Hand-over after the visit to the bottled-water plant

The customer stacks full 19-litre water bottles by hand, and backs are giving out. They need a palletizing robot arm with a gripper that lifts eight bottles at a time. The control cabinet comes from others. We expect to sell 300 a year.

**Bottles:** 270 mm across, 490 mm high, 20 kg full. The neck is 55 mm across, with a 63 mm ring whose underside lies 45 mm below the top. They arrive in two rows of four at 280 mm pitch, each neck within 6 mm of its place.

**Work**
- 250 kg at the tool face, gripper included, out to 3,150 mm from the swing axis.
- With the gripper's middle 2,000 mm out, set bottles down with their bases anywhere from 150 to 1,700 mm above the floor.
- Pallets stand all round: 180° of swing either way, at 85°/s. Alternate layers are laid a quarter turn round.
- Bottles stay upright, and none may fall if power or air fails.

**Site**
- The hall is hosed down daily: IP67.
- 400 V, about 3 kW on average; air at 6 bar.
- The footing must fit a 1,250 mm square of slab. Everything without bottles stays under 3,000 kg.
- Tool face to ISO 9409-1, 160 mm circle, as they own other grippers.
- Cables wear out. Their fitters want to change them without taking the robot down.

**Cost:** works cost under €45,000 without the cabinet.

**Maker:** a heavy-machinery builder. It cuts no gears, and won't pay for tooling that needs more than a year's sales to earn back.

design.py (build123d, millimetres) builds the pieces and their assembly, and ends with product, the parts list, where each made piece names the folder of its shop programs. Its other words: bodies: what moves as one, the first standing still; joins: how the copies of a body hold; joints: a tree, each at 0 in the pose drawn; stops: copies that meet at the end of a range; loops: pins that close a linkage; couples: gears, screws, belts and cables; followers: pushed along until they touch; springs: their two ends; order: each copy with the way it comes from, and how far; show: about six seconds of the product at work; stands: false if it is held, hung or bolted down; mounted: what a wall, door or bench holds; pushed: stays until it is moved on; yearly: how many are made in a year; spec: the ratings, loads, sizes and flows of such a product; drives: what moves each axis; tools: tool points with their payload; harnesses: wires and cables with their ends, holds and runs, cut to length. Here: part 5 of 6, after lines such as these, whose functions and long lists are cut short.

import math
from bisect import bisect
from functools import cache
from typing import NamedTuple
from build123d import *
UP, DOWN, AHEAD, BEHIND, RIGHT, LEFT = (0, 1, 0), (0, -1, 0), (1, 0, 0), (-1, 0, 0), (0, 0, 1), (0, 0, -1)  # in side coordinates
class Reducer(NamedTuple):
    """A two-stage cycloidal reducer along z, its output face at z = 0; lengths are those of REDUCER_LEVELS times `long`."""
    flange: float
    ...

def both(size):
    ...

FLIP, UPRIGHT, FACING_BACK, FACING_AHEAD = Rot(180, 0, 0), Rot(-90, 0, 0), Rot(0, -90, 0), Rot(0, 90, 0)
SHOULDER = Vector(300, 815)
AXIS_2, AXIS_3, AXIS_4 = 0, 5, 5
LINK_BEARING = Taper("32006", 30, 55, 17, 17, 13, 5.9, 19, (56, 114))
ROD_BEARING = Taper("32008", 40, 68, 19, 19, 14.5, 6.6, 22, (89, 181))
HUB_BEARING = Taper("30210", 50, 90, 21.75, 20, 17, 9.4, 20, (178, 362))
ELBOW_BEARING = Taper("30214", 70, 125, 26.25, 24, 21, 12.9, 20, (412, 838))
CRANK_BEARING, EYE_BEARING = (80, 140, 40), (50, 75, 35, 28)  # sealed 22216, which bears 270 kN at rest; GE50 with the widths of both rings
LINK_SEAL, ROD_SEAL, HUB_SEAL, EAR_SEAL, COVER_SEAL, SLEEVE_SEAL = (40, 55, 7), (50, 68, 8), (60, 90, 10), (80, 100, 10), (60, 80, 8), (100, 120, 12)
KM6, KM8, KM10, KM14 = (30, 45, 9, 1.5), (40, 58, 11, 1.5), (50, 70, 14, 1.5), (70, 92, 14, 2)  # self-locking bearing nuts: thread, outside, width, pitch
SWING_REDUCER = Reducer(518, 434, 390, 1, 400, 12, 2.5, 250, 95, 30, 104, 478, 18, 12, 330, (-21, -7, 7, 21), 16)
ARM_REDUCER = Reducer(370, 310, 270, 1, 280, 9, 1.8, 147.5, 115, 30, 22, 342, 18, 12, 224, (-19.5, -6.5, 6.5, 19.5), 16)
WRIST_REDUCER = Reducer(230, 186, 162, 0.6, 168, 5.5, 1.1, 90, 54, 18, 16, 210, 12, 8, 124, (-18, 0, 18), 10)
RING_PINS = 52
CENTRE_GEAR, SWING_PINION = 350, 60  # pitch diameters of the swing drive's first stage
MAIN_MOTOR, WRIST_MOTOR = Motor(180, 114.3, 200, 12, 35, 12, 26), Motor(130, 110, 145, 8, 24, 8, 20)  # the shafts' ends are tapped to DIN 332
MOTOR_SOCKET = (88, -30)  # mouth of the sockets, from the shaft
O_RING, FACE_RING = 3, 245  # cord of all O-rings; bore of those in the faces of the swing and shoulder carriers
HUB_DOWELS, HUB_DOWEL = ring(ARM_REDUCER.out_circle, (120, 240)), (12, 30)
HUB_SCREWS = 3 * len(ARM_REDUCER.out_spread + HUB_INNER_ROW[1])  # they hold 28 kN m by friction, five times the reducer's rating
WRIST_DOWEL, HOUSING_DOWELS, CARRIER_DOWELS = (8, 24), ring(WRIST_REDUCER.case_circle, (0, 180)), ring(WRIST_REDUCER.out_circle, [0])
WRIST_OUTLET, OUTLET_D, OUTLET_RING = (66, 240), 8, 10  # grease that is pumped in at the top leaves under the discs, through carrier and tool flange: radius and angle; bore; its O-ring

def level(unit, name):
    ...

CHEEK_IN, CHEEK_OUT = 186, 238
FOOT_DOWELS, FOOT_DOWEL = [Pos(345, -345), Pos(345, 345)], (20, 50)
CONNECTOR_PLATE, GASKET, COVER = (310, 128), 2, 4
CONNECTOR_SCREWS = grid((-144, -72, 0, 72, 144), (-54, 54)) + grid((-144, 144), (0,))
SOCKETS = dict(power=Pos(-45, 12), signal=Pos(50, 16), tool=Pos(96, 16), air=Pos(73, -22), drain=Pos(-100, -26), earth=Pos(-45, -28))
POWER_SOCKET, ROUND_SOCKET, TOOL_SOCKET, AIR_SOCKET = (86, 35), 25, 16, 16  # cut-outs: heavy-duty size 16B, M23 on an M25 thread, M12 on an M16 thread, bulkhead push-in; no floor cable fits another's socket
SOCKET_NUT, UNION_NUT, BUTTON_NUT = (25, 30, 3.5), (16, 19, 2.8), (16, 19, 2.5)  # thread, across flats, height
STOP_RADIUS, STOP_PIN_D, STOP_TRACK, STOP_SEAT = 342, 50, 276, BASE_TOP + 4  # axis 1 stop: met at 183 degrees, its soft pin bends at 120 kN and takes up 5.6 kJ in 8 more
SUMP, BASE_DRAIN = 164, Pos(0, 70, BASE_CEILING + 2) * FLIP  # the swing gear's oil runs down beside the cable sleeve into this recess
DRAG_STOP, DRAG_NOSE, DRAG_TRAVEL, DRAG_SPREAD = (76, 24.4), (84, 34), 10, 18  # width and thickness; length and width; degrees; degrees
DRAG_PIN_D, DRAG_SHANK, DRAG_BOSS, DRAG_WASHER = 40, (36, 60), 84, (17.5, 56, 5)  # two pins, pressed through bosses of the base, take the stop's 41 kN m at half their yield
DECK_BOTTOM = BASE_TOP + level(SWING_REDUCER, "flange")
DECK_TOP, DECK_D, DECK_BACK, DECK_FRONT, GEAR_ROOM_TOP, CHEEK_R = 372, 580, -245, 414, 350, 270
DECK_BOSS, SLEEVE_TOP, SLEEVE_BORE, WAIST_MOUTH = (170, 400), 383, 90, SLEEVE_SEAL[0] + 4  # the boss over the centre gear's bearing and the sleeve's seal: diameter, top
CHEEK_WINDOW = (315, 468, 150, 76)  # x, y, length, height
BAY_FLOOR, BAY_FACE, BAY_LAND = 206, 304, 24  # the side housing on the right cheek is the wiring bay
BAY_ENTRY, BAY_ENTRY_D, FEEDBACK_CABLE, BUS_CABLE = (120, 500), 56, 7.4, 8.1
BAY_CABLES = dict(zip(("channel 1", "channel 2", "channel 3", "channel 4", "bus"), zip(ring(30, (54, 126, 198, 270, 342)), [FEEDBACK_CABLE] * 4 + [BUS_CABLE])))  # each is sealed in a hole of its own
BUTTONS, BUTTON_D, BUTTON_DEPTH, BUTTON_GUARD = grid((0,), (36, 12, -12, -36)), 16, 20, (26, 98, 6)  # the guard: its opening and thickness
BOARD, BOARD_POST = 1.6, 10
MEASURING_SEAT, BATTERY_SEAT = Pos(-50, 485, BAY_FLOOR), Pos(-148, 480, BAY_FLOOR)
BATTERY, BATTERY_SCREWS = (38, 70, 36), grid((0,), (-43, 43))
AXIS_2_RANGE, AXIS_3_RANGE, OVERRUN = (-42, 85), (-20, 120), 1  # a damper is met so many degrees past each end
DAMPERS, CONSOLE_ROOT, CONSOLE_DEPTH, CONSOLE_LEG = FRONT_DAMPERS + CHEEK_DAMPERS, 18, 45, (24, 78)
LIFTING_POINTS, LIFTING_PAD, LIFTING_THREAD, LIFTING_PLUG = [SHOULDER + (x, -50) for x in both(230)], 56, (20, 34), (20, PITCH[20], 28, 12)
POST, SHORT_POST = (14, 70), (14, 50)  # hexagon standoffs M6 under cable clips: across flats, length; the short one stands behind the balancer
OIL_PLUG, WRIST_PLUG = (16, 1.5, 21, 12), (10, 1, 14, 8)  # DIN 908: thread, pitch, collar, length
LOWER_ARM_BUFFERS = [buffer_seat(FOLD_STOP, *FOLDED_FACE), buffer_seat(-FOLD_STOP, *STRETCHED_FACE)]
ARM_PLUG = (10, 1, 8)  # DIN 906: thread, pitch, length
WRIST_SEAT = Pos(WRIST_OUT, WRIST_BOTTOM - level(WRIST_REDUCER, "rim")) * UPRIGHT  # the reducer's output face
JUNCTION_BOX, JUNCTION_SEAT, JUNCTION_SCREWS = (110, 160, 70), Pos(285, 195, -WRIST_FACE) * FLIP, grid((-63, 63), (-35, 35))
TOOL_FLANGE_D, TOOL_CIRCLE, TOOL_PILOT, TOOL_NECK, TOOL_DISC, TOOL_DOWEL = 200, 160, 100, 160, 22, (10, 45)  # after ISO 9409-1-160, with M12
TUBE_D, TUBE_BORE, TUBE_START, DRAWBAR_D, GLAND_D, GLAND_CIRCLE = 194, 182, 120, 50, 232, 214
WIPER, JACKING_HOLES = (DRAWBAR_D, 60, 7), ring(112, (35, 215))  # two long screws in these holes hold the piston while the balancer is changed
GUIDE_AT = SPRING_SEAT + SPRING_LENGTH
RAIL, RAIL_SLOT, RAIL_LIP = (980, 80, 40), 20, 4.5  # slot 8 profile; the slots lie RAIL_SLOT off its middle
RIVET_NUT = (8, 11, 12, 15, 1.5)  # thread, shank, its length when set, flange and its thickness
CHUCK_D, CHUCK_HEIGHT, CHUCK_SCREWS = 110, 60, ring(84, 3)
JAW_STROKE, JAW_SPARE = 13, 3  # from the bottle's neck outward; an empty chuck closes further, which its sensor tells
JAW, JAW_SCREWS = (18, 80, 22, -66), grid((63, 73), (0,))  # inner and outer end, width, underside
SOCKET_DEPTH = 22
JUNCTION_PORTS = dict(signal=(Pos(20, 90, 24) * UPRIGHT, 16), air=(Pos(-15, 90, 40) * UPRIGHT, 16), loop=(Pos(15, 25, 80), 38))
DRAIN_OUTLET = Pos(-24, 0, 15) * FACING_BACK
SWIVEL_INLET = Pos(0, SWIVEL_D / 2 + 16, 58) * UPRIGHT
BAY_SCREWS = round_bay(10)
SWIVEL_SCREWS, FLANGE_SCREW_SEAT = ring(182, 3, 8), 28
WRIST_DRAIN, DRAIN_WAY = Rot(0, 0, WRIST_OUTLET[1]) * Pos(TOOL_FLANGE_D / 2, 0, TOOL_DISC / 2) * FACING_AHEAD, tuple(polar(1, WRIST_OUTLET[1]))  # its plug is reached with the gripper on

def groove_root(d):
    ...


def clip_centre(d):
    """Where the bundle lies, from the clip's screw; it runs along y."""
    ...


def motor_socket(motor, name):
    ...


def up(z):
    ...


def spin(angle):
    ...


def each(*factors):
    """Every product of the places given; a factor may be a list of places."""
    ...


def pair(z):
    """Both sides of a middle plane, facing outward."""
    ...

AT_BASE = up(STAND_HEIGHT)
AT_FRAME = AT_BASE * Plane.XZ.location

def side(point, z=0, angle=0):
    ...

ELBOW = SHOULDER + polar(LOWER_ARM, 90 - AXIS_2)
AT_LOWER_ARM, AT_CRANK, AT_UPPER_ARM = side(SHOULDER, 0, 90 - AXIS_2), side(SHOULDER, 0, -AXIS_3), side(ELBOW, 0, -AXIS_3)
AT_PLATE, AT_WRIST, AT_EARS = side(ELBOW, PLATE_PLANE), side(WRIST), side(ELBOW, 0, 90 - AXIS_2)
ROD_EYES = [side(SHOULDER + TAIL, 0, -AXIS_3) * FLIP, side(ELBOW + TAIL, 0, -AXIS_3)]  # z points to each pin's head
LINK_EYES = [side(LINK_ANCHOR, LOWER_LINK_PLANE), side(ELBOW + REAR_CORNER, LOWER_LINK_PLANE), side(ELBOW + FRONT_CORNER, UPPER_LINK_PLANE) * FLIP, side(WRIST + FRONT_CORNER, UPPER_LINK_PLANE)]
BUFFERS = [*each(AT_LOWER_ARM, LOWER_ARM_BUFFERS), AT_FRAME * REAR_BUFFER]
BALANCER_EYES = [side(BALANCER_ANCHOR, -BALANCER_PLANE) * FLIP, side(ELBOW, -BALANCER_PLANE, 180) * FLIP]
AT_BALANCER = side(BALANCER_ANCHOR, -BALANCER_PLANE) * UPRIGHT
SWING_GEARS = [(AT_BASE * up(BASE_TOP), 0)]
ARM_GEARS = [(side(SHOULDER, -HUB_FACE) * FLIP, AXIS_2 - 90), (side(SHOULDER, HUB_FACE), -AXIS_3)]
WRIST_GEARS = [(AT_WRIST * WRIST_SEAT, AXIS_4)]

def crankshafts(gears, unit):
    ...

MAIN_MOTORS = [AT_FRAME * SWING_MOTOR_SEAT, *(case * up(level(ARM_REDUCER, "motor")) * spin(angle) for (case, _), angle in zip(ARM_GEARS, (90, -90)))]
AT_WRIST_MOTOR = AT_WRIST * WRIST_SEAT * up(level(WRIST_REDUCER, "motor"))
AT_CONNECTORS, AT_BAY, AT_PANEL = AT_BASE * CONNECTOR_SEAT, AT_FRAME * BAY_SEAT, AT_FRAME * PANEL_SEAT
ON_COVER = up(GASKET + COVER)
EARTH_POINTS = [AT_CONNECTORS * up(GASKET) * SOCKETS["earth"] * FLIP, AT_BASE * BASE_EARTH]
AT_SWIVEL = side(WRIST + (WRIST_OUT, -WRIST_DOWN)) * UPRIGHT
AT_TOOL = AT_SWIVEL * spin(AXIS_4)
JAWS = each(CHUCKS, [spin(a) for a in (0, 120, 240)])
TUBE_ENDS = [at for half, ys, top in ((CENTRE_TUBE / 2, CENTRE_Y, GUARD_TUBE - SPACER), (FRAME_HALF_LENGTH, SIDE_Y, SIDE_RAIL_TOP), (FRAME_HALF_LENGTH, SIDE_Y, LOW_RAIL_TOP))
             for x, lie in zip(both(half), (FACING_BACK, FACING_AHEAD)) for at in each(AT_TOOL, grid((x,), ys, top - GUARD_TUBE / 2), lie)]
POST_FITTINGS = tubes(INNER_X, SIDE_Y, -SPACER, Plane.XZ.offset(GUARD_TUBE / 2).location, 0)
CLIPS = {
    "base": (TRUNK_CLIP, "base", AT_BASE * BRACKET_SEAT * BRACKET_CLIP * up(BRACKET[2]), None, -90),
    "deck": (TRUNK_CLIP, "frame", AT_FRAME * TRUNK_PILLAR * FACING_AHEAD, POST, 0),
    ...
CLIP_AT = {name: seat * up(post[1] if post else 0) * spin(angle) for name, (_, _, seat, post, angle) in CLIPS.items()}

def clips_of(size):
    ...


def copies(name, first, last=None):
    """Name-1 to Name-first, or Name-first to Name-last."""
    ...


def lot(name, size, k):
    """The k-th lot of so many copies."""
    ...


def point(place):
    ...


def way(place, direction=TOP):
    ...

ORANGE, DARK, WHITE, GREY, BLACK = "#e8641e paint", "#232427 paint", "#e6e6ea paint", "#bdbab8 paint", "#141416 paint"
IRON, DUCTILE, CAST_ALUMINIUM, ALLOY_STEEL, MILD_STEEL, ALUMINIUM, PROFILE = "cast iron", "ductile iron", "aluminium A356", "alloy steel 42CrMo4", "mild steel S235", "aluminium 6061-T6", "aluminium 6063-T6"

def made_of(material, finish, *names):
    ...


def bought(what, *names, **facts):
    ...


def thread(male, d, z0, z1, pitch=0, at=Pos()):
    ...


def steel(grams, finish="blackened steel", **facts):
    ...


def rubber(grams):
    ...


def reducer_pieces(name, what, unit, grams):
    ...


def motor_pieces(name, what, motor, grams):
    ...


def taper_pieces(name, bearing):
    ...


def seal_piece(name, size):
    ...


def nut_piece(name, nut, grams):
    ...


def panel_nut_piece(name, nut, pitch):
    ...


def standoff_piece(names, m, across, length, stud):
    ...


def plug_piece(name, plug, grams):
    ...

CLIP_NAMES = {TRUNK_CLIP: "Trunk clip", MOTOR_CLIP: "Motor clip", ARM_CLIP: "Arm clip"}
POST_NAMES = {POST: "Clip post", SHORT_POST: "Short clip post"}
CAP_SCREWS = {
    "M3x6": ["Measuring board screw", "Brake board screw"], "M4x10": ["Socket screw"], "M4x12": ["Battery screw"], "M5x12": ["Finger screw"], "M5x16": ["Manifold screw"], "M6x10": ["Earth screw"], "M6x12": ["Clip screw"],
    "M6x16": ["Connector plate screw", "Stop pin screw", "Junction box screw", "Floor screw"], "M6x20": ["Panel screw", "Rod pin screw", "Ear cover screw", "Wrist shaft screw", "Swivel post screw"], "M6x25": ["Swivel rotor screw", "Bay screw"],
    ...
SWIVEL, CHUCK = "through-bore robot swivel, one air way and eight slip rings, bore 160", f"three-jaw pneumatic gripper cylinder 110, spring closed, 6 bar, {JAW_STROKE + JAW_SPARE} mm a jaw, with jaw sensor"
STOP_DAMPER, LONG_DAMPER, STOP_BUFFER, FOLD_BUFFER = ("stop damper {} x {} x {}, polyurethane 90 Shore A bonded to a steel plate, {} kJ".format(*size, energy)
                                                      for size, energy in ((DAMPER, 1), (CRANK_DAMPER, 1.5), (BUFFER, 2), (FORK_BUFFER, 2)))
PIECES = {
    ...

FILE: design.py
    **made_of("rubber NBR", "black rubber", "Connector gasket", "Bay gasket", "Panel gasket", "Neck pad"),
    **made_of("FR4", "green plastic", "Measuring board", "Brake board"),
    **made_of(ALUMINIUM, "anodised aluminium", "Gripper spacer", "Top plate", "Chuck plate", "Teach pin"),
    **made_of(PROFILE, "anodised aluminium", "Slotted rail"),
    **made_of(PROFILE, WHITE, "Bearer tube", "Cross tube", "Centre tube", "Side tube", "Low tube", "Inner post", "End post", "Frame foot", "Pin foot", "Pin boss"),
    **made_of(CAST_ALUMINIUM, GREY, "Post fitting"),
    **made_of("stainless steel 304", "stainless steel", "Finger", "Base floor"),
    **reducer_pieces("Swing reducer", "hollow cycloidal reducer, RV-500C class, with pinion and centre gear on ball bearings, 192:1, 4900 N m", SWING_REDUCER, (29000, 56000, 1550, 14000, 14000, 3200, 670, 8900, 510)),
    **reducer_pieces("Arm reducer", "cycloidal reducer, RV-550E class, with pinion, 185:1, 5400 N m", ARM_REDUCER, (16000, 26000, 1900, 7000, 7000, 2200, 490)),
    **reducer_pieces("Wrist reducer", "cycloidal reducer, RV-80E class, with pinion, 79:1, 780 N m", WRIST_REDUCER, (3800, 5400, 300, 1300, 1300, 450, 200)),
    **motor_pieces("Main motor", "AC servo motor 400 V 5.5 kW, 35 N m at 18 A, 3100 rpm at most, 180 flange, with 24 V brake, resolver and PTC", MAIN_MOTOR, (5400, 9000, 8600, 3600, 400, 300)),
    **motor_pieces("Wrist motor", "AC servo motor 400 V 2 kW, 9.5 N m at 5.3 A, 3500 rpm at most, 130 flange, with 24 V brake, resolver and PTC", WRIST_MOTOR, (2200, 3600, 3300, 1400, 200, 130)),
    **taper_pieces("Link bearing", LINK_BEARING), **taper_pieces("Rod bearing", ROD_BEARING), **taper_pieces("Hub bearing", HUB_BEARING), **taper_pieces("Elbow bearing", ELBOW_BEARING),
    **bought("sealed spherical roller bearing BS2-2216-2RS C3, {} x {} x {}".format(*CRANK_BEARING), "Crank bearing inner ring", "Crank bearing outer ring", **steel(1200, "ground steel")),
    **bought("spherical plain bearing GE50-UK-2RS, 50 x 75 x 35", "Eye bearing inner ring", "Eye bearing outer ring", **steel(270, "ground steel")),
    **seal_piece("Link seal", LINK_SEAL), **seal_piece("Rod seal", ROD_SEAL), **seal_piece("Hub seal", HUB_SEAL), **seal_piece("Ear seal", EAR_SEAL), **seal_piece("Ear cover seal", COVER_SEAL), **seal_piece("Sleeve seal", SLEEVE_SEAL),
    **bought("rod wiper {} x {} x {}, metal cased, nbr".format(*WIPER), "Drawbar wiper", **rubber(14)),
    **{name: {"bought": f"ORING {bore}x{O_RING}", "material": "rubber NBR"} for name, bore in (
        ("Swing case O-ring", groove_root(SWING_REDUCER.body)), ("Arm case O-ring", groove_root(ARM_REDUCER.body)), ("Wrist case O-ring", groove_root(WRIST_REDUCER.body)),
        ("Main motor O-ring", groove_root(MAIN_MOTOR.spigot)), ("Wrist motor O-ring", groove_root(WRIST_MOTOR.spigot)), ("Hub O-ring", FACE_RING), ("Sleeve O-ring", SLEEVE_SEAL[0]), ("Outlet O-ring", OUTLET_RING))},
    **nut_piece("Link nut", KM6, 55), **nut_piece("Rod nut", KM8, 105), **nut_piece("Hub nut", KM10, 190), **nut_piece("Elbow nut", KM14, 285),
    **panel_nut_piece("Socket nut", SOCKET_NUT, 1.5), **panel_nut_piece("Union nut", UNION_NUT, 1.5), **panel_nut_piece("Button nut", BUTTON_NUT, 1), **bought("ISO4032 M6", "Earth nut"),
    **{name: {"bought": f"ISO4762 {size}"} for size, names in CAP_SCREWS.items() for name in names},
    **bought("ISO4017 M24x90", "Foot bolt"), **bought("ISO7089 M24", "Foot washer"), **bought("ISO4017 M24x55", "Balancer eye bolt"), **bought("ISO7040 M24", "Piston nut"),
    **{name: {"bought": "ISO2338 {}x{}".format(*size)} for name, size in (("Foot dowel", FOOT_DOWEL), ("Hub dowel", HUB_DOWEL), ("Tool dowel", TOOL_DOWEL), ("Wrist dowel", WRIST_DOWEL))},
    **{name: {"bought": "diamond locating pin {} x {}, hardened".format(*size), **steel(grams, "ground steel")}
       for name, size, grams in (("Diamond dowel", FOOT_DOWEL, 120), ("Hub diamond dowel", HUB_DOWEL, 24), ("Wrist diamond dowel", WRIST_DOWEL, 8))},
    **bought("blind rivet nut M{}, flat head, for an {} mm hole, steel".format(*RIVET_NUT), "Rivet nut", **steel(6, "zinc steel", set=True, threads=[thread(False, RIVET_NUT[0], RIVET_NUT[4], -RIVET_NUT[2])])),
    **bought("extra large washer {} x {} x {}, ISO 7094".format(*DRAG_WASHER), "Drag stop washer", **steel(87, "zinc steel")),
    **standoff_piece(["Clip post", "Swivel post"], 6, *POST, 10), **standoff_piece(["Short clip post"], 6, *SHORT_POST, 10),
    **standoff_piece(["Measuring board post"], 3, 5.5, BOARD_POST, 6), **standoff_piece(["Brake board post"], 3, 5.5, BUTTON_DEPTH, COVER),
    **bought("sliding T-nut M8 for slot 8", "Rail nut", "Chuck plate nut", **steel(10, "zinc steel", threads=[thread(False, 8, 0, -6)])),
    **plug_piece("Oil plug", OIL_PLUG, 24), **plug_piece("Grease plug", WRIST_PLUG, 7),
    **bought("threaded blanking plug M20 with hexagon socket", "Lifting plug", material="PA6", finish="#e8641e plastic", grams=6, threads=[thread(True, LIFTING_PLUG[0], 0, -LIFTING_PLUG[3])]),
    **bought("cup core plug DIN443, 55 mm", "Core plug", **steel(45, ORANGE)),
    **bought("taper screw plug DIN906 M10x1, coated with sealant", "Arm plug", "Wrist drain plug", **steel(4, ORANGE, threads=[thread(True, ARM_PLUG[0], 0, -ARM_PLUG[2], ARM_PLUG[1])])),
    **bought("ribbed end plug for square tube 50 x 2", "Tube plug", material="LDPE", finish="white plastic", grams=11),
    **bought("slit multi-hole sealing grommet for a 56 mm hole, five ready-made cables, IP67", "Bay grommet", **rubber(75)),
    **bought("slit sealing bush for a 104 mm hole and one 31 mm line", "Waist bush", **rubber(150)),
    **bought("edge trim, angle 15 x 3, cut to length", "Edge trim", material="PVC", finish="black plastic", grams=35),
    **bought(STOP_BUFFER, "Buffer plate", **steel(620, "zinc steel")), **bought(STOP_BUFFER, "Buffer", material="TPU", finish="black rubber", grams=830),
    **bought(FOLD_BUFFER, "Fork buffer plate", **steel(620, "zinc steel")), **bought(FOLD_BUFFER, "Fork buffer", material="TPU", finish="black rubber", grams=830),
    **bought(STOP_DAMPER, "Damper plate", **steel(305, "zinc steel")), **bought(STOP_DAMPER, "Damper block", material="TPU", finish="black rubber", grams=400),
    **bought(LONG_DAMPER, "Crank damper plate", **steel(465, "zinc steel")), **bought(LONG_DAMPER, "Crank damper block", material="TPU", finish="black rubber", grams=610),
    **{f"{name} {part}": {"bought": f"cushioned cable clip {size} mm for an M6 screw", **facts} for size, name in CLIP_NAMES.items() for part, facts in (("band", steel(round(0.55 * size), "zinc steel")), ("liner", rubber(4)))},
    **bought("heavy-duty EMC panel connector, size 16B, four 4-pin modules, each with an all-round screen clamp on the earthed housing, 690 V 40 A, IP67, its back potted once wired", "Power socket",
             material="aluminium", finish="nickel", grams=290),
    **bought("M23 panel connector, 12 pins, 160 V 8 A, with all-round screen contact, M25 thread, IP67, its back potted once wired", "Signal socket", material="brass", finish="nickel", grams=70, threads=[thread(True, ROUND_SOCKET, 0, -10, 1.5)]),
    **bought("M12 panel connector, A-coded, 5 pins, 60 V 4 A, with all-round screen contact, M16 thread, IP67, its back potted once wired", "Tool socket", material="brass", finish="nickel", grams=25, threads=[thread(True, TOOL_SOCKET, 0, -14, 1.5)]),
    **bought("bulkhead push-in union for 8 mm hose, M16", "Air socket", material="brass", finish="nickel", grams=35, threads=[thread(True, AIR_SOCKET, 0, -14, 1.5)]),
    **bought("bulkhead self-sealing coupling for 8 mm hose, M16", "Drain socket", material="brass", finish="nickel", grams=40, threads=[thread(True, AIR_SOCKET, 0, -14, 1.5)]),
    **bought("swivel elbow fitting for 8 mm hose, M16x1.5 with sealing ring", "Drain fitting", material="brass", finish="nickel", grams=45, threads=[thread(True, OIL_PLUG[0], 0, -OIL_PLUG[3], OIL_PLUG[1])]),
    **bought("sealed push button 16 mm with board pins, for inductive loads, 24 V 5 A", "Brake button", material="stainless steel", finish="stainless steel", grams=14, threads=[thread(True, BUTTON_D, 0, -10, 1)]),
    **bought("lithium battery pack 3.6 V 17 Ah, not rechargeable, with fuse and lead, in a case with screw ears", "Battery", material="ABS", finish="blue plastic", grams=130),
    **bought("junction box with terminals, M12 socket, air union and conduit gland, IP67", "Junction box", material="aluminium", finish="#8d949c paint", grams=750),
    **bought(SWIVEL, "Swivel rotor", material="aluminium", finish="anodised aluminium", grams=2600, threads=[thread(False, 6, TOOL_DISC - 8, TOOL_DISC + 6, at=at) for at in SWIVEL_SCREWS]),
    **bought(SWIVEL, "Swivel stator", material="aluminium", finish=DARK, grams=1500),
    **bought("valve manifold 24 V 8 W, eight 3/2 valves with check valves, pressure switch and eight sensor inputs", "Valve manifold", material="aluminium", finish=DARK, grams=1300),
    **bought(CHUCK, "Chuck body", material="aluminium", finish=BLACK, grams=1500),
    **bought(CHUCK, "Chuck jaw", **steel(220, threads=[thread(False, 5, JAW[3], JAW[3] + 11, at=at) for at in JAW_SCREWS])),
    **bought("full 19-litre water bottle", "Bottle", material="PC", finish="#9dbdd4 plastic", grams=19800, prop=True),
}

# Drives: axis, reducer and its copy, its sizes and place, motor and its copy, the motor's place, bodies of case and carrier.
SPUR_STAGE, PINION_STAGE = SWING_REDUCER.spur / (SWING_REDUCER.crank_circle - SWING_REDUCER.spur), CENTRE_GEAR / SWING_PINION


class Drive(NamedTuple):
    axis: str
    reducer: str
    k: int
    unit: Reducer
    gears: list
    motor: str
    m: int
    motor_at: Location
    case_on: str
    carrier_on: str

    def parts(self, *names):
        return [copy for name in names for copy in lot(f"{self.reducer} {name}", {"crankshaft": 3, "bearing": 2}.get(name, 1), self.k)]

    def motor_parts(self, *names):
        return [copy for name in names for copy in lot(f"{self.motor} {name}", {"screw": 4, "bearing": 2}.get(name, 1), self.m)]

    @property
    def pinion_screw(self):
        return f"{self.reducer.replace('reducer', 'pinion screw')}-{self.k}"


DRIVES = [
    Drive("axis 1", "Swing reducer", 1, SWING_REDUCER, SWING_GEARS, "Main motor", 1, MAIN_MOTORS[0], "frame", "base"),
    Drive("axis 2", "Arm reducer", 1, ARM_REDUCER, ARM_GEARS[:1], "Main motor", 2, MAIN_MOTORS[1], "frame", "lower arm"),
    Drive("axis 3", "Arm reducer", 2, ARM_REDUCER, ARM_GEARS[1:], "Main motor", 3, MAIN_MOTORS[2], "frame", "crank"),
    Drive("axis 4", "Wrist reducer", 1, WRIST_REDUCER, WRIST_GEARS, "Wrist motor", 1, AT_WRIST_MOTOR, "wrist", "gripper"),
]


def link_pin(k):
    return [f"Link pin-{k}", f"Link pin screw-{k}" if k < 4 else "Wrist pin screw-1", f"Link nut-{k}", *lot("Link bearing cone", 2, k)]


def link_eye(k):
    return [f"Link seal-{k}", f"Link cap-{k}", *lot("Link bearing cup", 2, k)]


def rod_pin(k):
    return [f"Rod pin-{k}", f"Rod sleeve-{k}", f"Rod spacer-{k}", f"Rod nut-{k}", *lot("Rod pin screw", 4, k), *lot("Rod bearing cone", 2, k)]


def hub_dowels(k):
    return [f"Hub dowel-{k}", f"Hub diamond dowel-{k}"]


def buffer_parts(k):
    name, copy = ("Fork buffer", k) if k <= len(LOWER_ARM_BUFFERS) else ("Buffer", 1)
    return [f"{name} plate-{copy}", f"{name}-{copy}", *lot("Buffer screw", 2, k)]


def clip_parts(name):
    """Band, liner, screw and, if it has one, the standoff of a cable clip."""
    size, post = CLIPS[name][0], CLIPS[name][3]
    alike = [other for other, clip in CLIPS.items() if clip[3] == post]
    k = clips_of(size).index(name) + 1
    return [f"{CLIP_NAMES[size]} band-{k}", f"{CLIP_NAMES[size]} liner-{k}", f"Clip screw-{list(CLIPS).index(name) + 1}", *([f"{POST_NAMES[post]}-{alike.index(name) + 1}"] if post else [])]


GUARD_FRAME = [*copies("Bearer tube", 2), *copies("Cross tube", 4), *copies("Centre tube", 2), *copies("Side tube", 4), *copies("Low tube", 2), *copies("Inner post", 4), *copies("End post", 6),
               *copies("Frame foot", 4), "Pin foot-1", "Pin boss-1", *copies("Teach pin", 2), *copies("Tube plug", 12), *copies("Rivet nut", 8), *copies("Post fitting", 4), *copies("Fitting screw", 8)]
DAMPER_PARTS = [[f"{name} plate-{k}", f"{name} block-{k}"] for name in ("Damper", "Crank damper") for k in (1, 2)]
BODIES = {
    "base": ["Stand foot-1", "Base-1"],
    "drag stop": ["Drag stop-1"],
    "frame": ["Turning frame-1", "Sleeve seal-1", "Waist bush-1", "Stop pin-1", *copies("Stop pin screw", 2), "Swing case O-ring-1", *copies("Swing case screw", 18), *copies("Oil plug", 6), *copies("Lifting plug", 4),
              *(copy for parts in DAMPER_PARTS for copy in parts), *copies("Damper screw", 8), *buffer_parts(3),
              "Bay grommet-1", "Bay gasket-1", "Bay cover-1", *copies("Bay screw", len(BAY_SCREWS)), "Measuring board-1", *copies("Measuring board post", 6), *copies("Measuring board screw", 6), "Battery-1", *copies("Battery screw", 2),
              "Panel gasket-1", "Brake panel-1", "Button guard-1", "Brake board-1", *copies("Panel screw", 6), *(copy for name in ("Brake button", "Button nut", "Brake board post", "Brake board screw") for copy in copies(name, 4)),
              *copies("Arm case O-ring", 2), *copies("Arm motor flange", 2), *copies("Cheek screw", 36), *link_pin(1), "Anchor pin-1", "Anchor pin screw-1", "Hub nut-3", "Eye bearing inner ring-1"],
    "lower arm": ["Lower arm-1", "Hub O-ring-1", *hub_dowels(1), *lot("Hub screw", HUB_SCREWS, 1), "Crank bearing outer ring-1", *buffer_parts(1), *buffer_parts(2), *copies("Ear cover screw", 12),
                  *(copy for name in ("Elbow bearing cup", "Ear seal", "Ear cover", "Ear cover seal") for copy in copies(name, 2))],
    "crank": ["Crank-1", "Hub O-ring-2", *hub_dowels(2), *lot("Hub screw", HUB_SCREWS, 2), "Crank journal-1", *copies("Journal screw", 6), "Crank bearing inner ring-1", *rod_pin(1)],
    "drive rod": ["Drive rod-1", *copies("Rod bearing cup", 4), *copies("Rod seal", 4)],
    "upper arm": ["Upper arm-1", *copies("Core plug", 4), *copies("Arm plug", 4), "Plate stub-1", "Balancer stub-1", "Plate stub screw-1", "Balancer stub screw-1", *copies("Elbow bearing cone", 2), *copies("Elbow nut", 2), *rod_pin(2),
                  *copies("Hub bearing cone", 2), "Hub nut-1", "Hub nut-4", "Eye bearing inner ring-2", *copies("Hub bearing cup", 3, 4), *copies("Hub seal", 2, 3)],
    "elbow plate": ["Elbow plate-1", *copies("Hub bearing cup", 2), "Hub seal-1", "Plate cap-1", *link_pin(2), *link_pin(3)],
    "lower levelling rod": ["Lower levelling rod-1", *link_eye(1), *link_eye(2)],
    "upper levelling rod": ["Upper levelling rod-1", *link_eye(3), *link_eye(4)],
    "balancer": ["Balancer tube-1", "Balancer cap-1", "Balancer ring-1", "Balancer gland-1", "Gland bush-1", *copies("Gland screw", 8), "Balancer eye-2", "Balancer eye bolt-1", "Eye bearing outer ring-2",
                 "Drawbar wiper-1", *copies("Blanking screw", 2), *copies("Outer spring", 2), *copies("Inner spring", 2)],
    "spring guide": ["Spring guide-1"],
    "drawbar": ["Drawbar-1", "Piston-1", "Piston ring-1", "Piston nut-1", "Balancer eye-1", "Eye bearing outer ring-1"],
    "wrist": ["Wrist housing-1", "Wrist shaft-1", "Wrist sleeve-1", *copies("Wrist shaft screw", 4), "Hub nut-2", *copies("Hub bearing cone", 3, 4), *link_pin(4), "Wrist case O-ring-1", *copies("Wrist case screw", 12),
              "Wrist motor flange-1", "Wrist dowel-1", "Wrist diamond dowel-1", *copies("Grease plug", 2), "Junction box-1", *copies("Junction box screw", 4), "Swivel stator-1", *copies("Swivel post", 2), *copies("Swivel post screw", 2)],
    "gripper": ["Tool flange-1", "Outlet O-ring-1", "Wrist drain plug-1", "Wrist diamond dowel-2", *copies("Tool flange screw", 9), "Swivel rotor-1", *copies("Swivel rotor screw", 3), "Tool dowel-1", "Gripper spacer-1", "Top plate-1", *copies("Gripper screw", 6), *GUARD_FRAME,
                *copies("Frame screw", 4), *copies("Slotted rail", 2), *copies("Chuck plate nut", 16), *copies("Chuck plate screw", 16), *copies("Chuck screw", 24), "Valve manifold-1", *copies("Manifold screw", 4),
                *(copy for name in ("Rail nut", "Rail screw", "Chuck plate", "Chuck body", "Bottle") for copy in copies(name, 8))],
    **{f"jaw {k}": [f"Chuck jaw-{k}", f"Finger-{k}", f"Neck pad-{k}", *lot("Finger screw", 2, k)] for k in range(1, 25)},
    "centre gear": ["Swing reducer centre gear-1", *copies("Swing reducer centre bearing", 2)],
}
for clip_name, clip in CLIPS.items():
    BODIES[clip[1]] += clip_parts(clip_name)

X, Y, Z, MINUS_X, MINUS_Y, MINUS_Z = [1, 0, 0], [0, 1, 0], [0, 0, 1], [-1, 0, 0], [0, -1, 0], [0, 0, -1]


def hinge(name, on, moves, place, axis=Y, **more):
    return {"name": name, "type": "hinge", "on": on, "moves": moves, "at": point(place), "axis": axis, **more}


def slide(name, on, moves, place, axis, **more):
    return {"name": name, "type": "slide", "on": on, "moves": moves, "at": point(place), "axis": axis, **more}


# The controller keeps axes 2 and 3 within 70 degrees of each other, so that the linkage never folds flat, and keeps the gripper off frame and stand;
# "after" gives one setting of the other axes in which each runs its whole range
JOINTS = [
    hinge("axis 1", "base", "frame", AT_BASE * up(DECK_BOTTOM - 40), Z, range=[-180, 180]),
    hinge("axis 2", "frame", "lower arm", side(SHOULDER), range=[end - AXIS_2 for end in AXIS_2_RANGE], after={"axis 3": 15 - AXIS_3, "axis 4": 90 - AXIS_4}),
    hinge("axis 3", "frame", "crank", side(SHOULDER), range=[end - AXIS_3 for end in AXIS_3_RANGE], after={"axis 2": 50 - AXIS_2, "axis 4": 90 - AXIS_4}),
    hinge("elbow", "lower arm", "upper arm", AT_UPPER_ARM),
    hinge("wrist pivot", "upper arm", "wrist", AT_WRIST),
    hinge("axis 4", "wrist", "gripper", AT_WRIST * WRIST_SEAT, Z, range=[-300 - AXIS_4, 300 - AXIS_4]),
    hinge("crank pin", "crank", "drive rod", ROD_EYES[0]),
    hinge("plate pivot", "upper arm", "elbow plate", AT_PLATE),
    hinge("frame lug", "frame", "lower levelling rod", LINK_EYES[0]),
    hinge("plate corner", "elbow plate", "upper levelling rod", LINK_EYES[2]),
    hinge("balancer eye", "upper arm", "balancer", BALANCER_EYES[1]),  # both eyes are spherical, and can also tilt a little
    slide("drawbar", "balancer", "drawbar", AT_BALANCER * up(TUBE_START), MINUS_Z),
    slide("spring guide", "drawbar", "spring guide", AT_BALANCER * up(GUIDE_AT), Z),
    hinge("drag stop", "base", "drag stop", AT_BASE * up(STOP_SEAT), Z, range=[-DRAG_TRAVEL, DRAG_TRAVEL]),
    hinge("centre gear", "base", "centre gear", AT_BASE * up(GEAR_ROOM_TOP - 20), Z),
    *[slide(f"jaw {k}", "gripper", f"jaw {k}", at * Pos(CHUCK_D / 2 - 10, 0, 10 - CHUCK_HEIGHT), way(at, AHEAD), range=[0, JAW_STROKE]) for k, at in enumerate(JAWS, 1)],
]
COUPLES, JOINS = [{"follows": "spring guide", "drive": "drawbar", "ratio": 0.5, "between": ["Spring guide-1", "Drawbar-1"]}], []  # between two like spring packs, the guide goes half of the stroke


def geared(follows, leader, ratio, follower_copy, leader_copy):
    COUPLES.append({"follows": follows, "drive": leader, "ratio": round(ratio, 5), "between": [follower_copy, leader_copy], "unit": True})


def joined(kind, host, *others):
    JOINS.extend([other, host, kind] for other in others)


for drive in DRIVES:
    name, axis, swing = drive.axis, Y if drive.unit is ARM_REDUCER else Z, drive.unit is SWING_REDUCER
    (carrier, pinion), shafts = drive.parts("carrier", "pinion"), drive.parts("crankshaft")
    BODIES[drive.case_on] += drive.parts("case", "bearing", "seal") + drive.motor_parts("housing", "stator", "brake", "resolver", "bearing", "O-ring", "screw")
    BODIES[drive.carrier_on].append(carrier)
    BODIES[f"{name} rotor"] = [*drive.motor_parts("rotor"), pinion, drive.pinion_screw]
    JOINTS.append(hinge(f"{name} rotor", drive.case_on, f"{name} rotor", drive.motor_at, axis))
    for k, (shaft, at) in enumerate(zip(shafts, crankshafts(drive.gears, drive.unit)), 1):
        BODIES[f"{name} crankshaft {k}"] = [shaft]
        JOINTS.append(hinge(f"{name} crankshaft {k}", drive.carrier_on, f"{name} crankshaft {k}", at * up(level(drive.unit, "hold")), axis))
    for which, phase in (("first disc", 1), ("second disc", -1)):
        BODIES[f"{name} {which}"] = drive.parts(which)
        eccentric = crankshafts(drive.gears, drive.unit)[0] * Pos(phase * drive.unit.throw, 0, level(drive.unit, "middle") - phase * 6)
        JOINTS.append(hinge(f"{name} {which}", f"{name} crankshaft 1", f"{name} {which}", eccentric, axis))
        geared(f"{name} {which}", name, -RING_PINS if swing else RING_PINS, *drive.parts(which, "case" if swing else "carrier"))
    for k, shaft in enumerate(shafts, 1):
        geared(f"{name} crankshaft {k}", f"{name} first disc", -1, shaft, *drive.parts("first disc"))
    if swing:  # the motor rides round the centre gear with the frame, which adds one turn to that gear's
        geared("centre gear", f"{name} crankshaft 1", -SPUR_STAGE, "Swing reducer centre gear-1", shafts[0])
        geared(f"{name} rotor", "centre gear", -PINION_STAGE * (1 + 1 / (RING_PINS * SPUR_STAGE)), pinion, "Swing reducer centre gear-1")
    else:
        geared(f"{name} rotor", name, 1 + RING_PINS * drive.unit.spur / (drive.unit.crank_circle - drive.unit.spur), pinion, carrier)

# MIG fillets on the stand, the connector plate and the balancer, TIG on the gripper's frame.
for plate in ("Stand foot-1", "Stand top-1"):
    joined("weld", plate, *copies("Stand leg", 4))
for panel, legs in enumerate(((2, 4), (1, 2), (1, 3), (3, 4)), 1):
    joined("weld", f"Stand panel-{panel}", *(f"Stand leg-{leg}" for leg in legs))
joined("weld", "Connector plate-1", "Harness bracket-1")
joined("weld", "Balancer tube-1", "Balancer cap-1", "Balancer ring-1")
for end in (1, 2):
    joined("weld", f"End post-{end + 4}", f"Cross tube-{end}", f"Cross tube-{end + 2}")
    for flank in (1, 2):
        corner = 2 * (end - 1) + flank
        joined("weld", f"Inner post-{corner}", f"Bearer tube-{end}", f"Low tube-{flank}", f"Side tube-{corner}")
        joined("weld", f"End post-{corner}", f"Low tube-{flank}", f"Side tube-{corner}")
        joined("weld", f"Low tube-{flank}", f"Frame foot-{corner}")
        for tube, nut in zip((f"Inner post-{corner}", f"Low tube-{flank}"), lot("Rivet nut", 2, corner)):
            joined("crimp", tube, nut)
        for k, tube in enumerate((f"Centre tube-{flank}", f"Side tube-{corner}", f"Low tube-{flank}")):
            joined("press", tube, f"Tube plug-{corner + 4 * k}")
        for cross, tube in ((f"Bearer tube-{end}", f"Centre tube-{flank}"), (f"Cross tube-{end}", f"Side tube-{corner}"), (f"Cross tube-{end + 2}", f"Low tube-{flank}")):
            joined("weld", cross, tube)
joined("weld", "Side tube-1", "Pin foot-1")
joined("weld", "Bearer tube-2", "Pin boss-1")
joined("press", "Stand top-1", "Foot dowel-1")
joined("glue", "Stand top-1", "Diamond dowel-1")  # each diamond dowel is turned to its place while the retaining compound is wet
joined("press", "Base-1", "Cable sleeve-1", *copies("Drag stop pin", 2))
joined("glue", "Cable sleeve-1", "Edge trim-1")
joined("press", "Turning frame-1", "Sleeve seal-1", "Link pin-1", "Anchor pin-1", "Bay grommet-1", "Waist bush-1")
joined("press", "Lower arm-1", *copies("Elbow bearing cup", 2), *copies("Ear seal", 2))
joined("press", "Crank journal-1", "Crank-1", "Crank bearing inner ring-1")
joined("press", "Drive rod-1", *copies("Rod bearing cup", 4), *copies("Rod seal", 4))
joined("press", "Upper arm-1", "Plate stub-1", "Balancer stub-1", *copies("Hub bearing cup", 3, 4), *copies("Hub seal", 2, 3), *copies("Core plug", 4))
joined("press", "Elbow plate-1", *copies("Hub bearing cup", 2), "Hub seal-1", "Plate cap-1", "Link pin-2", "Link pin-3")
joined("press", "Lower levelling rod-1", *link_eye(1), *link_eye(2))
joined("press", "Upper levelling rod-1", *link_eye(3), *link_eye(4))
joined("press", "Wrist housing-1", "Link pin-4", "Wrist dowel-1")
joined("glue", "Wrist housing-1", "Wrist diamond dowel-1")
joined("glue", "Tool flange-1", "Wrist diamond dowel-2")
joined("press", "Piston-1", "Piston ring-1")
joined("press", "Balancer gland-1", "Gland bush-1", "Drawbar wiper-1")
joined("press", "Gripper spacer-1", "Tool dowel-1")
joined("solder", "Brake board-1", *copies("Brake button", 4))
joined("press", "Plate stub-1", "Elbow bearing cone-1", *copies("Hub bearing cone", 2))
joined("press", "Balancer stub-1", "Elbow bearing cone-2", "Eye bearing inner ring-2")
joined("press", "Anchor pin-1", "Eye bearing inner ring-1")
joined("press", "Wrist shaft-1", *copies("Hub bearing cone", 3, 4))
for k in range(1, 5):
    joined("press", f"Link pin-{k}", *lot("Link bearing cone", 2, k))
for k in (1, 2):
    joined("press", f"Rod pin-{k}", *lot("Rod bearing cone", 2, k))
    joined("glue", f"Arm reducer carrier-{k}", *hub_dowels(k))  # a sliding fit with retaining compound, so that no press force goes through the reducer's bearings
    joined("press", f"Ear cover-{k}", f"Ear cover seal-{k}")
    joined("press", f"Balancer eye-{k}", f"Eye bearing outer ring-{k}")
for parts in DAMPER_PARTS:
    joined("glue", *parts)  # bonded by their maker
for k in range(1, len(BUFFERS) + 1):
    joined("glue", *buffer_parts(k)[:2])
for k in range(1, 25):
    joined("glue", f"Finger-{k}", f"Neck pad-{k}")


# ---------------------------------------------------------------- order of assembly
def put(direction, travel, *items):
    """One step for each item, a copy or a list of copies, all from the same side."""
    return [{"put": item if isinstance(item, list) else [item], "from": direction, "travel": travel} for item in items]


def group(name, first, *steps):
    return [{"group": name, "steps": [{"put": first if isinstance(first, list) else [first]}, *(step for some in steps for step in some)]}]


def against(direction):
    return [-v for v in direction]


def bearing(name, k):
    return [f"{name} bearing cup-{k}", f"{name} bearing cone-{k}"]


def reducer_unit(drive):
    return drive.parts("case", "carrier", "crankshaft", "first disc", "second disc", "bearing", "seal")


def fit_motor(drive):
    out = way(drive.motor_at)
    unit = group(f"{drive.axis} motor", drive.motor_parts("housing", "stator", "rotor", "brake", "resolver", "bearing"), put(against(out), 60, drive.motor_parts("O-ring"), drive.parts("pinion"), drive.pinion_screw))
    return unit + put(out, 120, f"@{drive.axis} motor") + put(out, 60, drive.motor_parts("screw"))


def fit_arm_drive(drive):
    k, out = drive.k, way(drive.motor_at)
    unit = group(f"{drive.axis} reducer", reducer_unit(drive), put(out, 40, f"Arm case O-ring-{k}"), put(against(out), 40, f"Hub O-ring-{k}", hub_dowels(k)))
    return unit + put(out, 180, f"@{drive.axis} reducer", lot("Hub screw", HUB_SCREWS, k), f"Arm motor flange-{k}", lot("Cheek screw", 18, k), lot("Oil plug", 2, k + 1)) + fit_motor(drive)


def fit_clip(name):
    """The deck's clip stands so close over the waist bush that only its post goes in before the harness."""
    band, liner, screw, *post = clip_parts(name)
    return put(way(CLIP_AT[name]), 30, *post, *([] if name == "deck" else [[band, liner], screw]))


def fit_buffer(k):
    return put(way(BUFFERS[k - 1]), 80, buffer_parts(k)[:2], buffer_parts(k)[2:])


def fit_link_pin(k):
    return put(way(LINK_EYES[k - 1]), 100, *link_pin(k)[:2])


def fill_link_eye(k):
    out = way(LINK_EYES[k - 1])
    return put(out, 50, bearing("Link", 2 * k - 1)) + put(against(out), 50, bearing("Link", 2 * k), f"Link seal-{k}")


def close_link_eye(k):
    return put(way(LINK_EYES[k - 1]), 30, f"Link nut-{k}", f"Link cap-{k}")


def fit_rod_pin(k):
    out = way(ROD_EYES[k - 1])
    return put(against(out), 160, f"Rod sleeve-{k}") + put(out, 170, f"Rod pin-{k}") + put(out, 30, lot("Rod pin screw", 4, k)) + put(against(out), 160, f"Rod nut-{k}")


def fit_chuck(k):
    return put(MINUS_Z, 80, [f"Chuck body-{k}", *lot("Chuck jaw", 3, k)], lot("Chuck screw", 3, k))


def guard_side(k):
    inner, end, rails = ([f"{name}-{k}", f"{name}-{k + 2}"] for name in ("Inner post", "End post", "Side tube"))
    return group(f"frame side {k}", f"Low tube-{k}", put(Z, 200, inner, end, rails), put(MINUS_Z, 60, copies("Frame foot", 4)[k - 1::2]))


ROBOT_STEPS = [  # on an open trestle, so that the base is earthed and closed from below
    *group("swing reducer", [*reducer_unit(DRIVES[0]), *BODIES["centre gear"]], put(Z, 60, "Swing case O-ring-1"), put(MINUS_Z, 40, "Hub O-ring-3")),
    *group("base", "Base-1", put(Z, 80, "Sleeve O-ring-1", "Cable sleeve-1", copies("Drag stop pin", 2), "Drag stop-1", copies("Drag stop washer", 2), copies("Drag stop screw", 2)), put(MINUS_Z, 40, "Edge trim-1", "Drain fitting-1")),
    *group("waist", "Turning frame-1", put(MINUS_Z, 200, "Sleeve seal-1", "@swing reducer", copies("Swing case screw", 18), "@base", copies("Swing carrier screw", 12))),
    {"put": ["@waist"]}, *put(Z, 100, "Oil plug-1"), *put(MINUS_X, 30, "Oil plug-2"),
    *put(Z, 200, "Stop pin-1", copies("Stop pin screw", 2)), *fit_clip("deck"), *fit_clip("hub"), *fit_clip("left window"), *fit_clip("right window"), *fit_motor(DRIVES[0]),
    *(step for k, seat in enumerate(DAMPERS, 1) for step in put(way(AT_FRAME * seat), 80, DAMPER_PARTS[k - 1], lot("Damper screw", 2, k))), *fit_buffer(3),
    *group("crank", "Crank-1", put(Y, 90, "Crank journal-1", copies("Journal screw", 6))),
    *group("lower arm", "Lower arm-1", fit_clip("foot"), fit_buffer(1), fit_buffer(2), put(MINUS_Y, 80, "Ear seal-1", ["Crank bearing outer ring-1", "Crank bearing inner ring-1"], "@crank"), put(Y, 80, "Ear seal-2")),
    *put(Z, 600, "@lower arm"), *fit_arm_drive(DRIVES[1]), *fit_arm_drive(DRIVES[2]),
    *group("upper arm", "Upper arm-1", put(MINUS_Y, 60, bearing("Hub", 3), "Hub seal-2", copies("Arm plug", 4)), put(Y, 60, bearing("Hub", 4), "Hub seal-3", copies("Core plug", 4))), *put(Z, 250, "@upper arm"),
    *(step for k, stub, out in ((1, "Plate stub", MINUS_Y), (2, "Balancer stub", Y))
      for step in put(out, 280, f"{stub}-1", f"{stub} screw-1", bearing("Elbow", k), f"Elbow nut-{k}", f"Ear cover-{k}", lot("Ear cover screw", 6, k), f"Ear cover seal-{k}")),
    *group("drive rod", "Drive rod-1", put(Y, 50, copies("Rod spacer", 2)), *(put(way(at), 50, bearing("Rod", k), f"Rod seal-{k}") for k, at in enumerate(each(ROD_EYES, pair(0)), 1))),
    *put(MINUS_X, 250, "@drive rod"), *fit_rod_pin(1), *fit_rod_pin(2),
    *group("wrist drive", reducer_unit(DRIVES[3]), put(Z, 60, "Wrist case O-ring-1", "Wrist motor flange-1", copies("Grease plug", 2)), put(MINUS_Z, 20, "Outlet O-ring-1"), fit_motor(DRIVES[3])),
    *group("tool flange", "Tool flange-1", put(way(AT_TOOL * WRIST_DRAIN), 20, "Wrist drain plug-1"), put(Z, 80, "Wrist diamond dowel-2", ["Swivel rotor-1", "Swivel stator-1"]), put(MINUS_Z, 50, copies("Swivel rotor screw", 3))),

    *group("wrist", "Wrist housing-1", fit_link_pin(4), put(MINUS_Z, 300, "Wrist dowel-1", "Wrist diamond dowel-1", "@wrist drive"), put(MINUS_Z, 100, copies("Wrist case screw", 12), copies("Swivel post", 2), "@tool flange", copies("Tool flange screw", 9), copies("Swivel post screw", 2)),
           put(Y, 40, "Junction box-1", copies("Junction box screw", 4))),
    *put(X, 200, "@wrist"), *put(Y, 90, "Wrist sleeve-1"), *put(MINUS_Y, 260, "Wrist shaft-1", copies("Wrist shaft screw", 4)), *put(Y, 90, "Hub nut-2"),
    *group("upper levelling rod", "Upper levelling rod-1", fill_link_eye(3), fill_link_eye(4)),
    *group("elbow plate", "Elbow plate-1", put(MINUS_Y, 60, bearing("Hub", 1)), put(Y, 60, bearing("Hub", 2), "Hub seal-1"), fit_link_pin(2), fit_link_pin(3), put(Y, 90, "@upper levelling rod"), close_link_eye(3)),
    *put(MINUS_Y, 120, "@elbow plate", "Hub nut-1", "Plate cap-1"), *close_link_eye(4), *fit_link_pin(1),
    *group("lower levelling rod", "Lower levelling rod-1", fill_link_eye(1), fill_link_eye(2)), *put(MINUS_Y, 90, "@lower levelling rod"), *close_link_eye(1), *close_link_eye(2),
    *(step for name in list(CLIPS)[6:] for step in fit_clip(name)),
    *group("balancer housing", "Balancer tube-1", put(MINUS_Z, 40, "Balancer ring-1"), put(Z, 40, "Balancer cap-1", copies("Blanking screw", 2), "Balancer eye-2"), put(MINUS_Z, 900, "Balancer eye bolt-1")),
    *group("gland", "Balancer gland-1", put(MINUS_Z, 60, "Gland bush-1", "Drawbar wiper-1")),
    *group("balancer", "Drawbar-1", put(Z, 80, "Piston-1", "Piston ring-1", "Piston nut-1"),  # packed with grease, and closed in a press against the springs' preload
           put(MINUS_Z, 800, "Inner spring-2", "Outer spring-2", "Spring guide-1", "Inner spring-1", "Outer spring-1", "@gland", "Balancer eye-1"), put(Z, 800, "@balancer housing"), put(MINUS_Z, 40, copies("Gland screw", 8)),
           put(Y, 50, *([f"Eye bearing outer ring-{k}", f"Eye bearing inner ring-{k}"] for k in (1, 2)))),
    *put(Y, 130, "Anchor pin-1", "Anchor pin screw-1", "@balancer", copies("Hub nut", 3, 4)),
    *put(MINUS_Y, 120, copies("Measuring board post", 6), "Measuring board-1", copies("Measuring board screw", 6), "Battery-1", copies("Battery screw", 2)),
    *group("brake panel", "Brake panel-1", put(MINUS_X, 40, copies("Brake button", 4)), put(X, 30, copies("Button nut", 4), copies("Brake board post", 4), "Brake board-1", copies("Brake board screw", 4))),
    *put(MINUS_X, 60, "Panel gasket-1", "@brake panel", "Button guard-1", copies("Panel screw", 6)),
    *group("connectors", "Connector plate-1", put(X, 30, "Harness bracket-1"), fit_clip("base"), put(MINUS_X, 40, "Power socket-1", copies("Socket screw", 4), "Signal socket-1", "Tool socket-1", "Air socket-1", "Drain socket-1"),
           put(X, 30, "Socket nut-1", copies("Union nut", 3), "Earth screw-1"), put(MINUS_X, 40, "Earth nut-1")),
    *put(MINUS_Z, 180, "Earth screw-2", "Base floor-1", copies("Floor screw", 4)),
    # The harness comes finished on the connector plate. Its plugs are drawn one after another through the base's window and up the cable sleeve; then the slit bushes close round it. It is renewed the same way, on the stand.
    *put(MINUS_X, 260, "Connector gasket-1", "@connectors", copies("Connector plate screw", len(CONNECTOR_SCREWS))), *put(Z, 20, "Waist bush-1"), *put(Y, 40, "Bay grommet-1"),
    *({"put": parts, "path": [[30 * v for v in way(CLIP_AT["deck"])], [0, 0, 30], [-600, 0, 0]]} for parts in (clip_parts("deck")[:2], clip_parts("deck")[2:3])),
    *put(Z, 60, "Cable guard-1", copies("Guard screw", 4)),
    *put(MINUS_Y, 40, "Bay gasket-1", "Bay cover-1", copies("Bay screw", len(BAY_SCREWS))),
]
ORDER = [
    {"put": ["Stand foot-1"]}, *put(Z, 60, copies("Stand leg", 4), "Stand top-1"), *(step for k, out in enumerate((Y, MINUS_X, MINUS_Y, X), 1) for step in put(out, 150, f"Stand panel-{k}")),
    {"group": "robot", "steps": ROBOT_STEPS}, *put(Z, 100, "Foot dowel-1", "Diamond dowel-1", "@robot"),
    *({"put": copies(name, 8)[k::2], "path": [[0, 0, 100], [0, out, 0]]} for name in ("Foot washer", "Foot bolt") for k, out in enumerate(both(500))),
    *put(Y, 30, lot("Lifting plug", 2, 1)), *put(MINUS_Y, 30, lot("Lifting plug", 2, 2)),  # in place of the hoist rings
    *guard_side(1), *guard_side(2), *group("guard frame", "@frame side 1", put(way(AT_TOOL, UP), 320, GUARD_FRAME[:6], copies("End post", 5, 6), "@frame side 2"), put(Z, 80, copies("Centre tube", 2), "Pin foot-1", "Pin boss-1", copies("Teach pin", 2)),
                                           *(put(way(at), 30, f"Tube plug-{k}") for k, at in enumerate(TUBE_ENDS, 1)),
                                           *(put(way(at), 50, lot("Rivet nut", 2, k), f"Post fitting-{k}", lot("Fitting screw", 2, k)) for k, at in enumerate(POST_FITTINGS, 1))),
    *(step for k in (1, 2) for step in group(f"rail {k}", f"Slotted rail-{k}", put(way(AT_TOOL, AHEAD), RAIL[0], *lot("Rail nut", 4, k), lot("Chuck plate nut", 8, 3 - k)))),
    *(step for k in range(1, 25) for step in group(f"finger {k}", f"Finger-{k}", put(way(JAWS[k - 1], BEHIND), 30, f"Neck pad-{k}"))),
    *group("gripper", "Top plate-1", put(MINUS_Z, 60, "@rail 1", "@rail 2"), put(Z, 60, copies("Rail screw", 8)), [{"put": ["@guard frame"], "from": Z, "travel": 250}], put(Z, 80, copies("Frame screw", 4)),
           put(MINUS_Z, 160, copies("Chuck plate", 8), copies("Chuck plate screw", 16)), *(fit_chuck(k) for k in range(1, 9)),
           put(MINUS_Z, 100, [f"@finger {k}" for k in range(1, 25)], copies("Finger screw", 48))),
    *group("spacer", "Gripper spacer-1", put(Z, 30, "Tool dowel-1")),
    *put(MINUS_Z, 220, "@spacer", "@gripper", copies("Gripper screw", 6), "Valve manifold-1", copies("Manifold screw", 4)),
    {"put": copies("Bottle", 8), "from": MINUS_Z, "travel": 80,
     "aside": {copy: [round(JAW_STROKE * v, 3) for v in way(at, AHEAD)] for k, at in enumerate(JAWS, 1) for copy in BODIES[f"jaw {k}"]}},
]


# ---------------------------------------------------------------- wiring but for the hose loop at the wrist
# The controller's cabinet holds the four servo drives, the 24 V supply with its breakers, and the stop circuit, which cuts the drives and the brake release; its cables end at the base.
#   400 V, 18 A a motor and 45 A for seconds (wrist 5.3 and 16 A): drive - power socket - screened four-core cable - motor. Each motor, the connector plate and the base have their own earth lead.
#   24 V, 3.4 A, breaker 3.6 A: signal socket - bus cable - measuring board (its logic fused 0.5 A) and brake buttons. RELEASE, 24 V 3.3 A, breaker 3.6 A, opens all brakes through the brake board's diodes.
#   Resolvers, brakes and PTCs: measuring board - one cable a motor, each of its five pairs screened, the screens grounded at both plugs. The PTCs lie in one loop.
#   The board reports angles and overheating by RS-485; without 24 V, its 3.6 V battery excites the resolvers in pulses and the turns are counted on.
#   24 V, 0.5 A, breaker 1 A, with CAN, and air at 6 bar: tool and air sockets - junction box - hose loop - swivel - valve manifold - a hose and a sensor cable to each chuck.
#   Every screen is clamped all round to the metal shell of its plug or socket, at the base on the earthed connector plate; on the measuring board it ends on a pin of its own.
BUS_PINS = ["+24V", "RELEASE", None, "BUS_A", "SCREEN", "GND", "GND", None, "BUS_B", None]  # ten ways, so that it fits no other header
BRAKE_PINS = ["+24V", "RELEASE", "GND", "GND", "BRAKE1", "BRAKE2", "BRAKE3", "BRAKE4"]
BATTERY_PINS, TOOL_PINS = ["BATTERY", "GND"], ["SCREEN", "TOOL_24V", "TOOL_0V", "CAN_H", "CAN_L"]  # the tool's as for CANopen
COLOURS = ["brown", "white", "blue", "black", "grey", "pink", "red", "violet", "green", "yellow", "orange"]


def feedback_pins(axis):
    return [f"EXC{axis}", f"SIN{axis}", f"COS{axis}", f"PTC{axis}", f"BRAKE{axis}", "SCREEN", "GND", "MID", "MID", f"PTC{axis + 1}" if axis < 4 else "GND", "GND", "SCREEN"]


def end(copy, by, place, **more):
    return {"on": copy, "by": by, "at": point(place), "out": way(place), "row": way(place, AHEAD), **more}


def hold(name):
    return {"by": clip_parts(name)[1], "at": point(CLIP_AT[name] * clip_centre(CLIPS[name][0])), "along": way(CLIP_AT[name], UP)}


def via(place, *points):
    return [point(place * Pos(p)) for p in points]


def cable(kind, d, start, finish, nets, amps, first=1):
    """Pin for pin; at its start the pins count on from `first`."""
    return {"kind": kind, "d": d, "from": start, "to": finish, "cores": [[net, str(first + k), str(k + 1), {"PE": "green-yellow", "SCREEN": "screen"}.get(net) or COLOURS[k], load] for k, (net, load) in enumerate(zip(nets, amps)) if net]}


def hose(d, start="a", finish="b"):
    return {"kind": f"PU hose {d} mm", "d": d, "from": start, "to": finish}


def tool_cable(start="a", finish="b"):
    return cable("4x0.5 screened robot cable, twisted pairs", 6.2, start, finish, TOOL_PINS, (0, 0.5, 0.5, 0.05, 0.05))


def sleeved(*way_points):
    return {"via": list(way_points), "cover": "sleeve"}


def line(name, after, start, finish, length, points, *contents, **cover):
    """A harness of one run."""
    return {"name": name, "after": after, "ends": {"a": start, "b": finish}, "runs": [{"via": ["a", length, *points, "b"], **cover}], "cables": list(contents)}


BEHIND_SOCKET = {name: AT_CONNECTORS * ON_COVER * at * up(-SOCKET_DEPTH) * FLIP for name, at in SOCKETS.items()}
JUNCTION_AT = {name: AT_WRIST * JUNCTION_SEAT * at for name, (at, _) in JUNCTION_PORTS.items()}
ON_BENCH = {"after": "Socket nut-1"}  # the base ends are made up and potted on the loose connector plate
ARM_HARNESS = {
    "name": "Arm", "after": "@connectors",
    "ends": {
        "base power": end("Power socket-1", "screw", BEHIND_SOCKET["power"], pitch=4, amps=40, mm2=4, **ON_BENCH),
        "base bus": end("Signal socket-1", "solder", BEHIND_SOCKET["signal"], pitch=3, **ON_BENCH),
        "base signal": end("Tool socket-1", "solder", BEHIND_SOCKET["tool"], pitch=2.5, **ON_BENCH),
        "base air": end("Air socket-1", "fitting", BEHIND_SOCKET["air"], **ON_BENCH),
        "box signal": end("Junction box-1", "M12 5", JUNCTION_AT["signal"]),
        "box air": end("Junction box-1", "fitting", JUNCTION_AT["air"]),
        "bus": {"board": "Measuring board-1", "ref": "J1"},
        **{f"channel {k}": {"board": "Measuring board-1", "ref": f"J{k + 1}", "keyed": "cut to length and labelled"} for k in range(1, 5)},
        **{f"motor {k} {socket}": end(*drive.motor_parts("housing"), f"{'M17' if k == 4 else 'M23'} {pins}", drive.motor_at * motor_socket(WRIST_MOTOR if k == 4 else MAIN_MOTOR, socket))
           for k, drive in enumerate(DRIVES, 1) for socket, pins in (("power", 6), ("signal", 12))}},
    "holds": {
        **{name: hold(name) | ({"after": clip_parts(name)[2]} if name == "deck" else {}) for name in CLIPS},
        "waist": {"by": "Waist bush-1", "at": point(AT_BASE * up(DECK_BOSS[1] - 5)), "along": Z, "after": "Waist bush-1"},
        "entry": {"at": point(AT_FRAME * Pos(*BAY_ENTRY, CHEEK_IN - 70)), "along": Y},
        **{f"{name} seal": {"by": "Bay grommet-1", "at": point(AT_FRAME * Pos(*BAY_ENTRY, (CHEEK_IN + BAY_FLOOR) / 2) * at), "along": Y, "after": "Bay grommet-1"} for name, (at, _) in BAY_CABLES.items()},
        **{f"motor {k}": {"at": point(at * Pos(275, MOTOR_SOCKET[1], 242)), "along": way(at, AHEAD)} for k, at in enumerate(MAIN_MOTORS, 1)},
        "motor 4": {"at": point(AT_WRIST * Pos(450, 95, -65)), "along": Y}},
    "runs": [
        sleeved("base power", 225, "base"), ["base bus", 230, "base"], ["base signal", 250, "base"], ["base air", 235, "base"],
        sleeved("base", 1570, *via(AT_BASE, (-90, -45, 75), (20, -220, 45), (220, -150, 40), (250, 60, 40), (90, 170, 55), (5, 40, 120), (0, 0, 300)), "waist", 30, "deck"),  # one loose turn round axis 1 takes up its swing
        sleeved("deck", 290, *via(AT_BASE, (25, 0, 490), (90, 0, 505)), "hub"),
        sleeved("hub", 365, *via(AT_FRAME, (135, 480, 50)), "entry"),
        *(["entry", 82, f"{name} seal", length, name] for name, length in zip(BAY_CABLES, (235, 205, 195, 220, 240))),
        sleeved("hub", 380, *via(AT_FRAME, (300, 500, -45), (300, 590, -125)), "motor 1"),
        *(sleeved("hub", 200, window) for window in ("left window", "right window")),
        *(sleeved(window, 510, *via(AT_FRAME, (CHEEK_WINDOW[0], 455, side * 430)), f"motor {k}") for k, window, side in ((2, "left window", -1), (3, "right window", 1))),
        *([f"motor {k}", 130 if k == 4 else 126, f"motor {k} {socket}"] for k in range(1, 5) for socket in ("power", "signal")),
        sleeved("hub", 645, *via(AT_FRAME, (315, 520, 0), (310, 660, 0), (285, 815, -30)), "foot"),
        sleeved("foot", 512, *via(AT_LOWER_ARM, (340, -30, -78), (470, -35, -105), (590, -35, -131)), "shank"),
        sleeved("shank", 217, "below elbow"),
        sleeved("below elbow", 1120, *via(side(ELBOW, -200), (-110, -165), (-130, 25), (-10, 140), (200, 115, 15)), "past elbow"),
        sleeved("past elbow", 290, "mid arm", 254, "arm tip"),
        sleeved("arm tip", 650, *via(AT_WRIST, (-80, 10, -185)), "wrist"),
        ["wrist", 200, "box signal"], ["wrist", 190, "box air"],
        sleeved("wrist", 415, *via(AT_WRIST, (310, 5, -200), (420, 60, -160)), "motor 4")],
    "cables": [
        *(cable(f"4x{1 if k == 4 else 4} screened robot cable", 7.5 if k == 4 else 11.9, "base power", f"motor {k} power", [f"U{k}", f"V{k}", f"W{k}", "PE", "SCREEN"], [5.3 if k == 4 else 18] * 3 + [0, 0], 5 * k - 4) for k in range(1, 5)),
        *(cable("10x0.25 screened robot cable, twisted pairs, each pair screened", FEEDBACK_CABLE, f"channel {k}", f"motor {k} signal", feedback_pins(k), [0.02, 0.001, 0.001, 0.001, 0.9, 0] * 2) for k in range(1, 5)),
        cable("6x0.75 screened robot cable, twisted pairs", BUS_CABLE, "base bus", "bus", BUS_PINS, (3.4, 3.3, 0, 0.05, 0, 1.7, 1.7, 0, 0.05, 0)),
        tool_cable("base signal", "box signal"), hose(8, "base air", "box air")],
}
HARNESSES = [
    ARM_HARNESS,
    {"name": "Earth", "after": "Earth screw-1",
     "ends": {"socket": end("Power socket-1", "screw", BEHIND_SOCKET["power"] * Pos(38, 10)), "plate": end("Earth screw-1", "ring M6", EARTH_POINTS[0] * FACING_AHEAD * spin(180))},
     "runs": [["socket", 78, "plate"]], "wires": [["PE", "socket.1", "plate.1", "4 mm2 green-yellow flex"]]},
    {"name": "Base earth", "after": "Earth screw-2",
     "ends": {"socket": end("Power socket-1", "screw", BEHIND_SOCKET["power"] * Pos(-38, 10)), "base": end("Earth screw-2", "ring M6", EARTH_POINTS[1] * FACING_BACK)},
     "runs": [["socket", 420, *via(AT_BASE, (-310, 105, 95), (-250, 165, 90), (-325, 175, 125)), "base"]], "wires": [["PE", "socket.1", "base.1", "4 mm2 green-yellow flex"]]},
    line("Oil drain", "Earth screw-2", end("Drain fitting-1", "fitting", AT_BASE * BASE_DRAIN * DRAIN_OUTLET), end("Drain socket-1", "fitting", BEHIND_SOCKET["drain"]), 600,
         via(AT_BASE, (-150, 85, 130), (-215, 120, 30), (-300, 125, 32)), hose(8)),
    {"name": "Brake link", "after": "Brake board screw-1",
     "ends": {"measuring": {"board": "Measuring board-1", "ref": "J7", "after": "@brake panel", "keyed": "cut to length and labelled"}, "brake": {"board": "Brake board-1", "ref": "J1"}},
     "runs": [{"via": ["measuring", 170, "brake"], "cover": "ties"}],
     "wires": [[net, f"measuring.{k}", f"brake.{k}", f"AWG20 {colour}", 3.3 if k < 3 else 0.9] for k, (net, colour) in enumerate(zip(BRAKE_PINS, COLOURS), 1)]},
    {"name": "Battery lead", "after": "Battery-1",
     "ends": {"battery": end("Battery-1", "lead", AT_FRAME * BATTERY_SEAT * Pos(0, 22, BATTERY[2]), pitch=3), "board": {"board": "Measuring board-1", "ref": "J6"}},
     "runs": [{"via": ["battery", 90, "board"], "cover": "twisted"}],
     "wires": [[net, f"battery.{k}", f"board.{k}", f"AWG24 {colour}", 0.01] for k, (net, colour) in enumerate(zip(BATTERY_PINS, ("red", "black")), 1)]},
    line("Hose loop", "Junction box screw-1", end("Junction box-1", "fitting", JUNCTION_AT["loop"]), end("Swivel stator-1", "fitting", AT_SWIVEL * SWIVEL_INLET), 530,
         via(AT_WRIST, (296, 110, -290), (280, -10, -296), (264, -140, -266)), tool_cable(), hose(8), cover="conduit 23"),
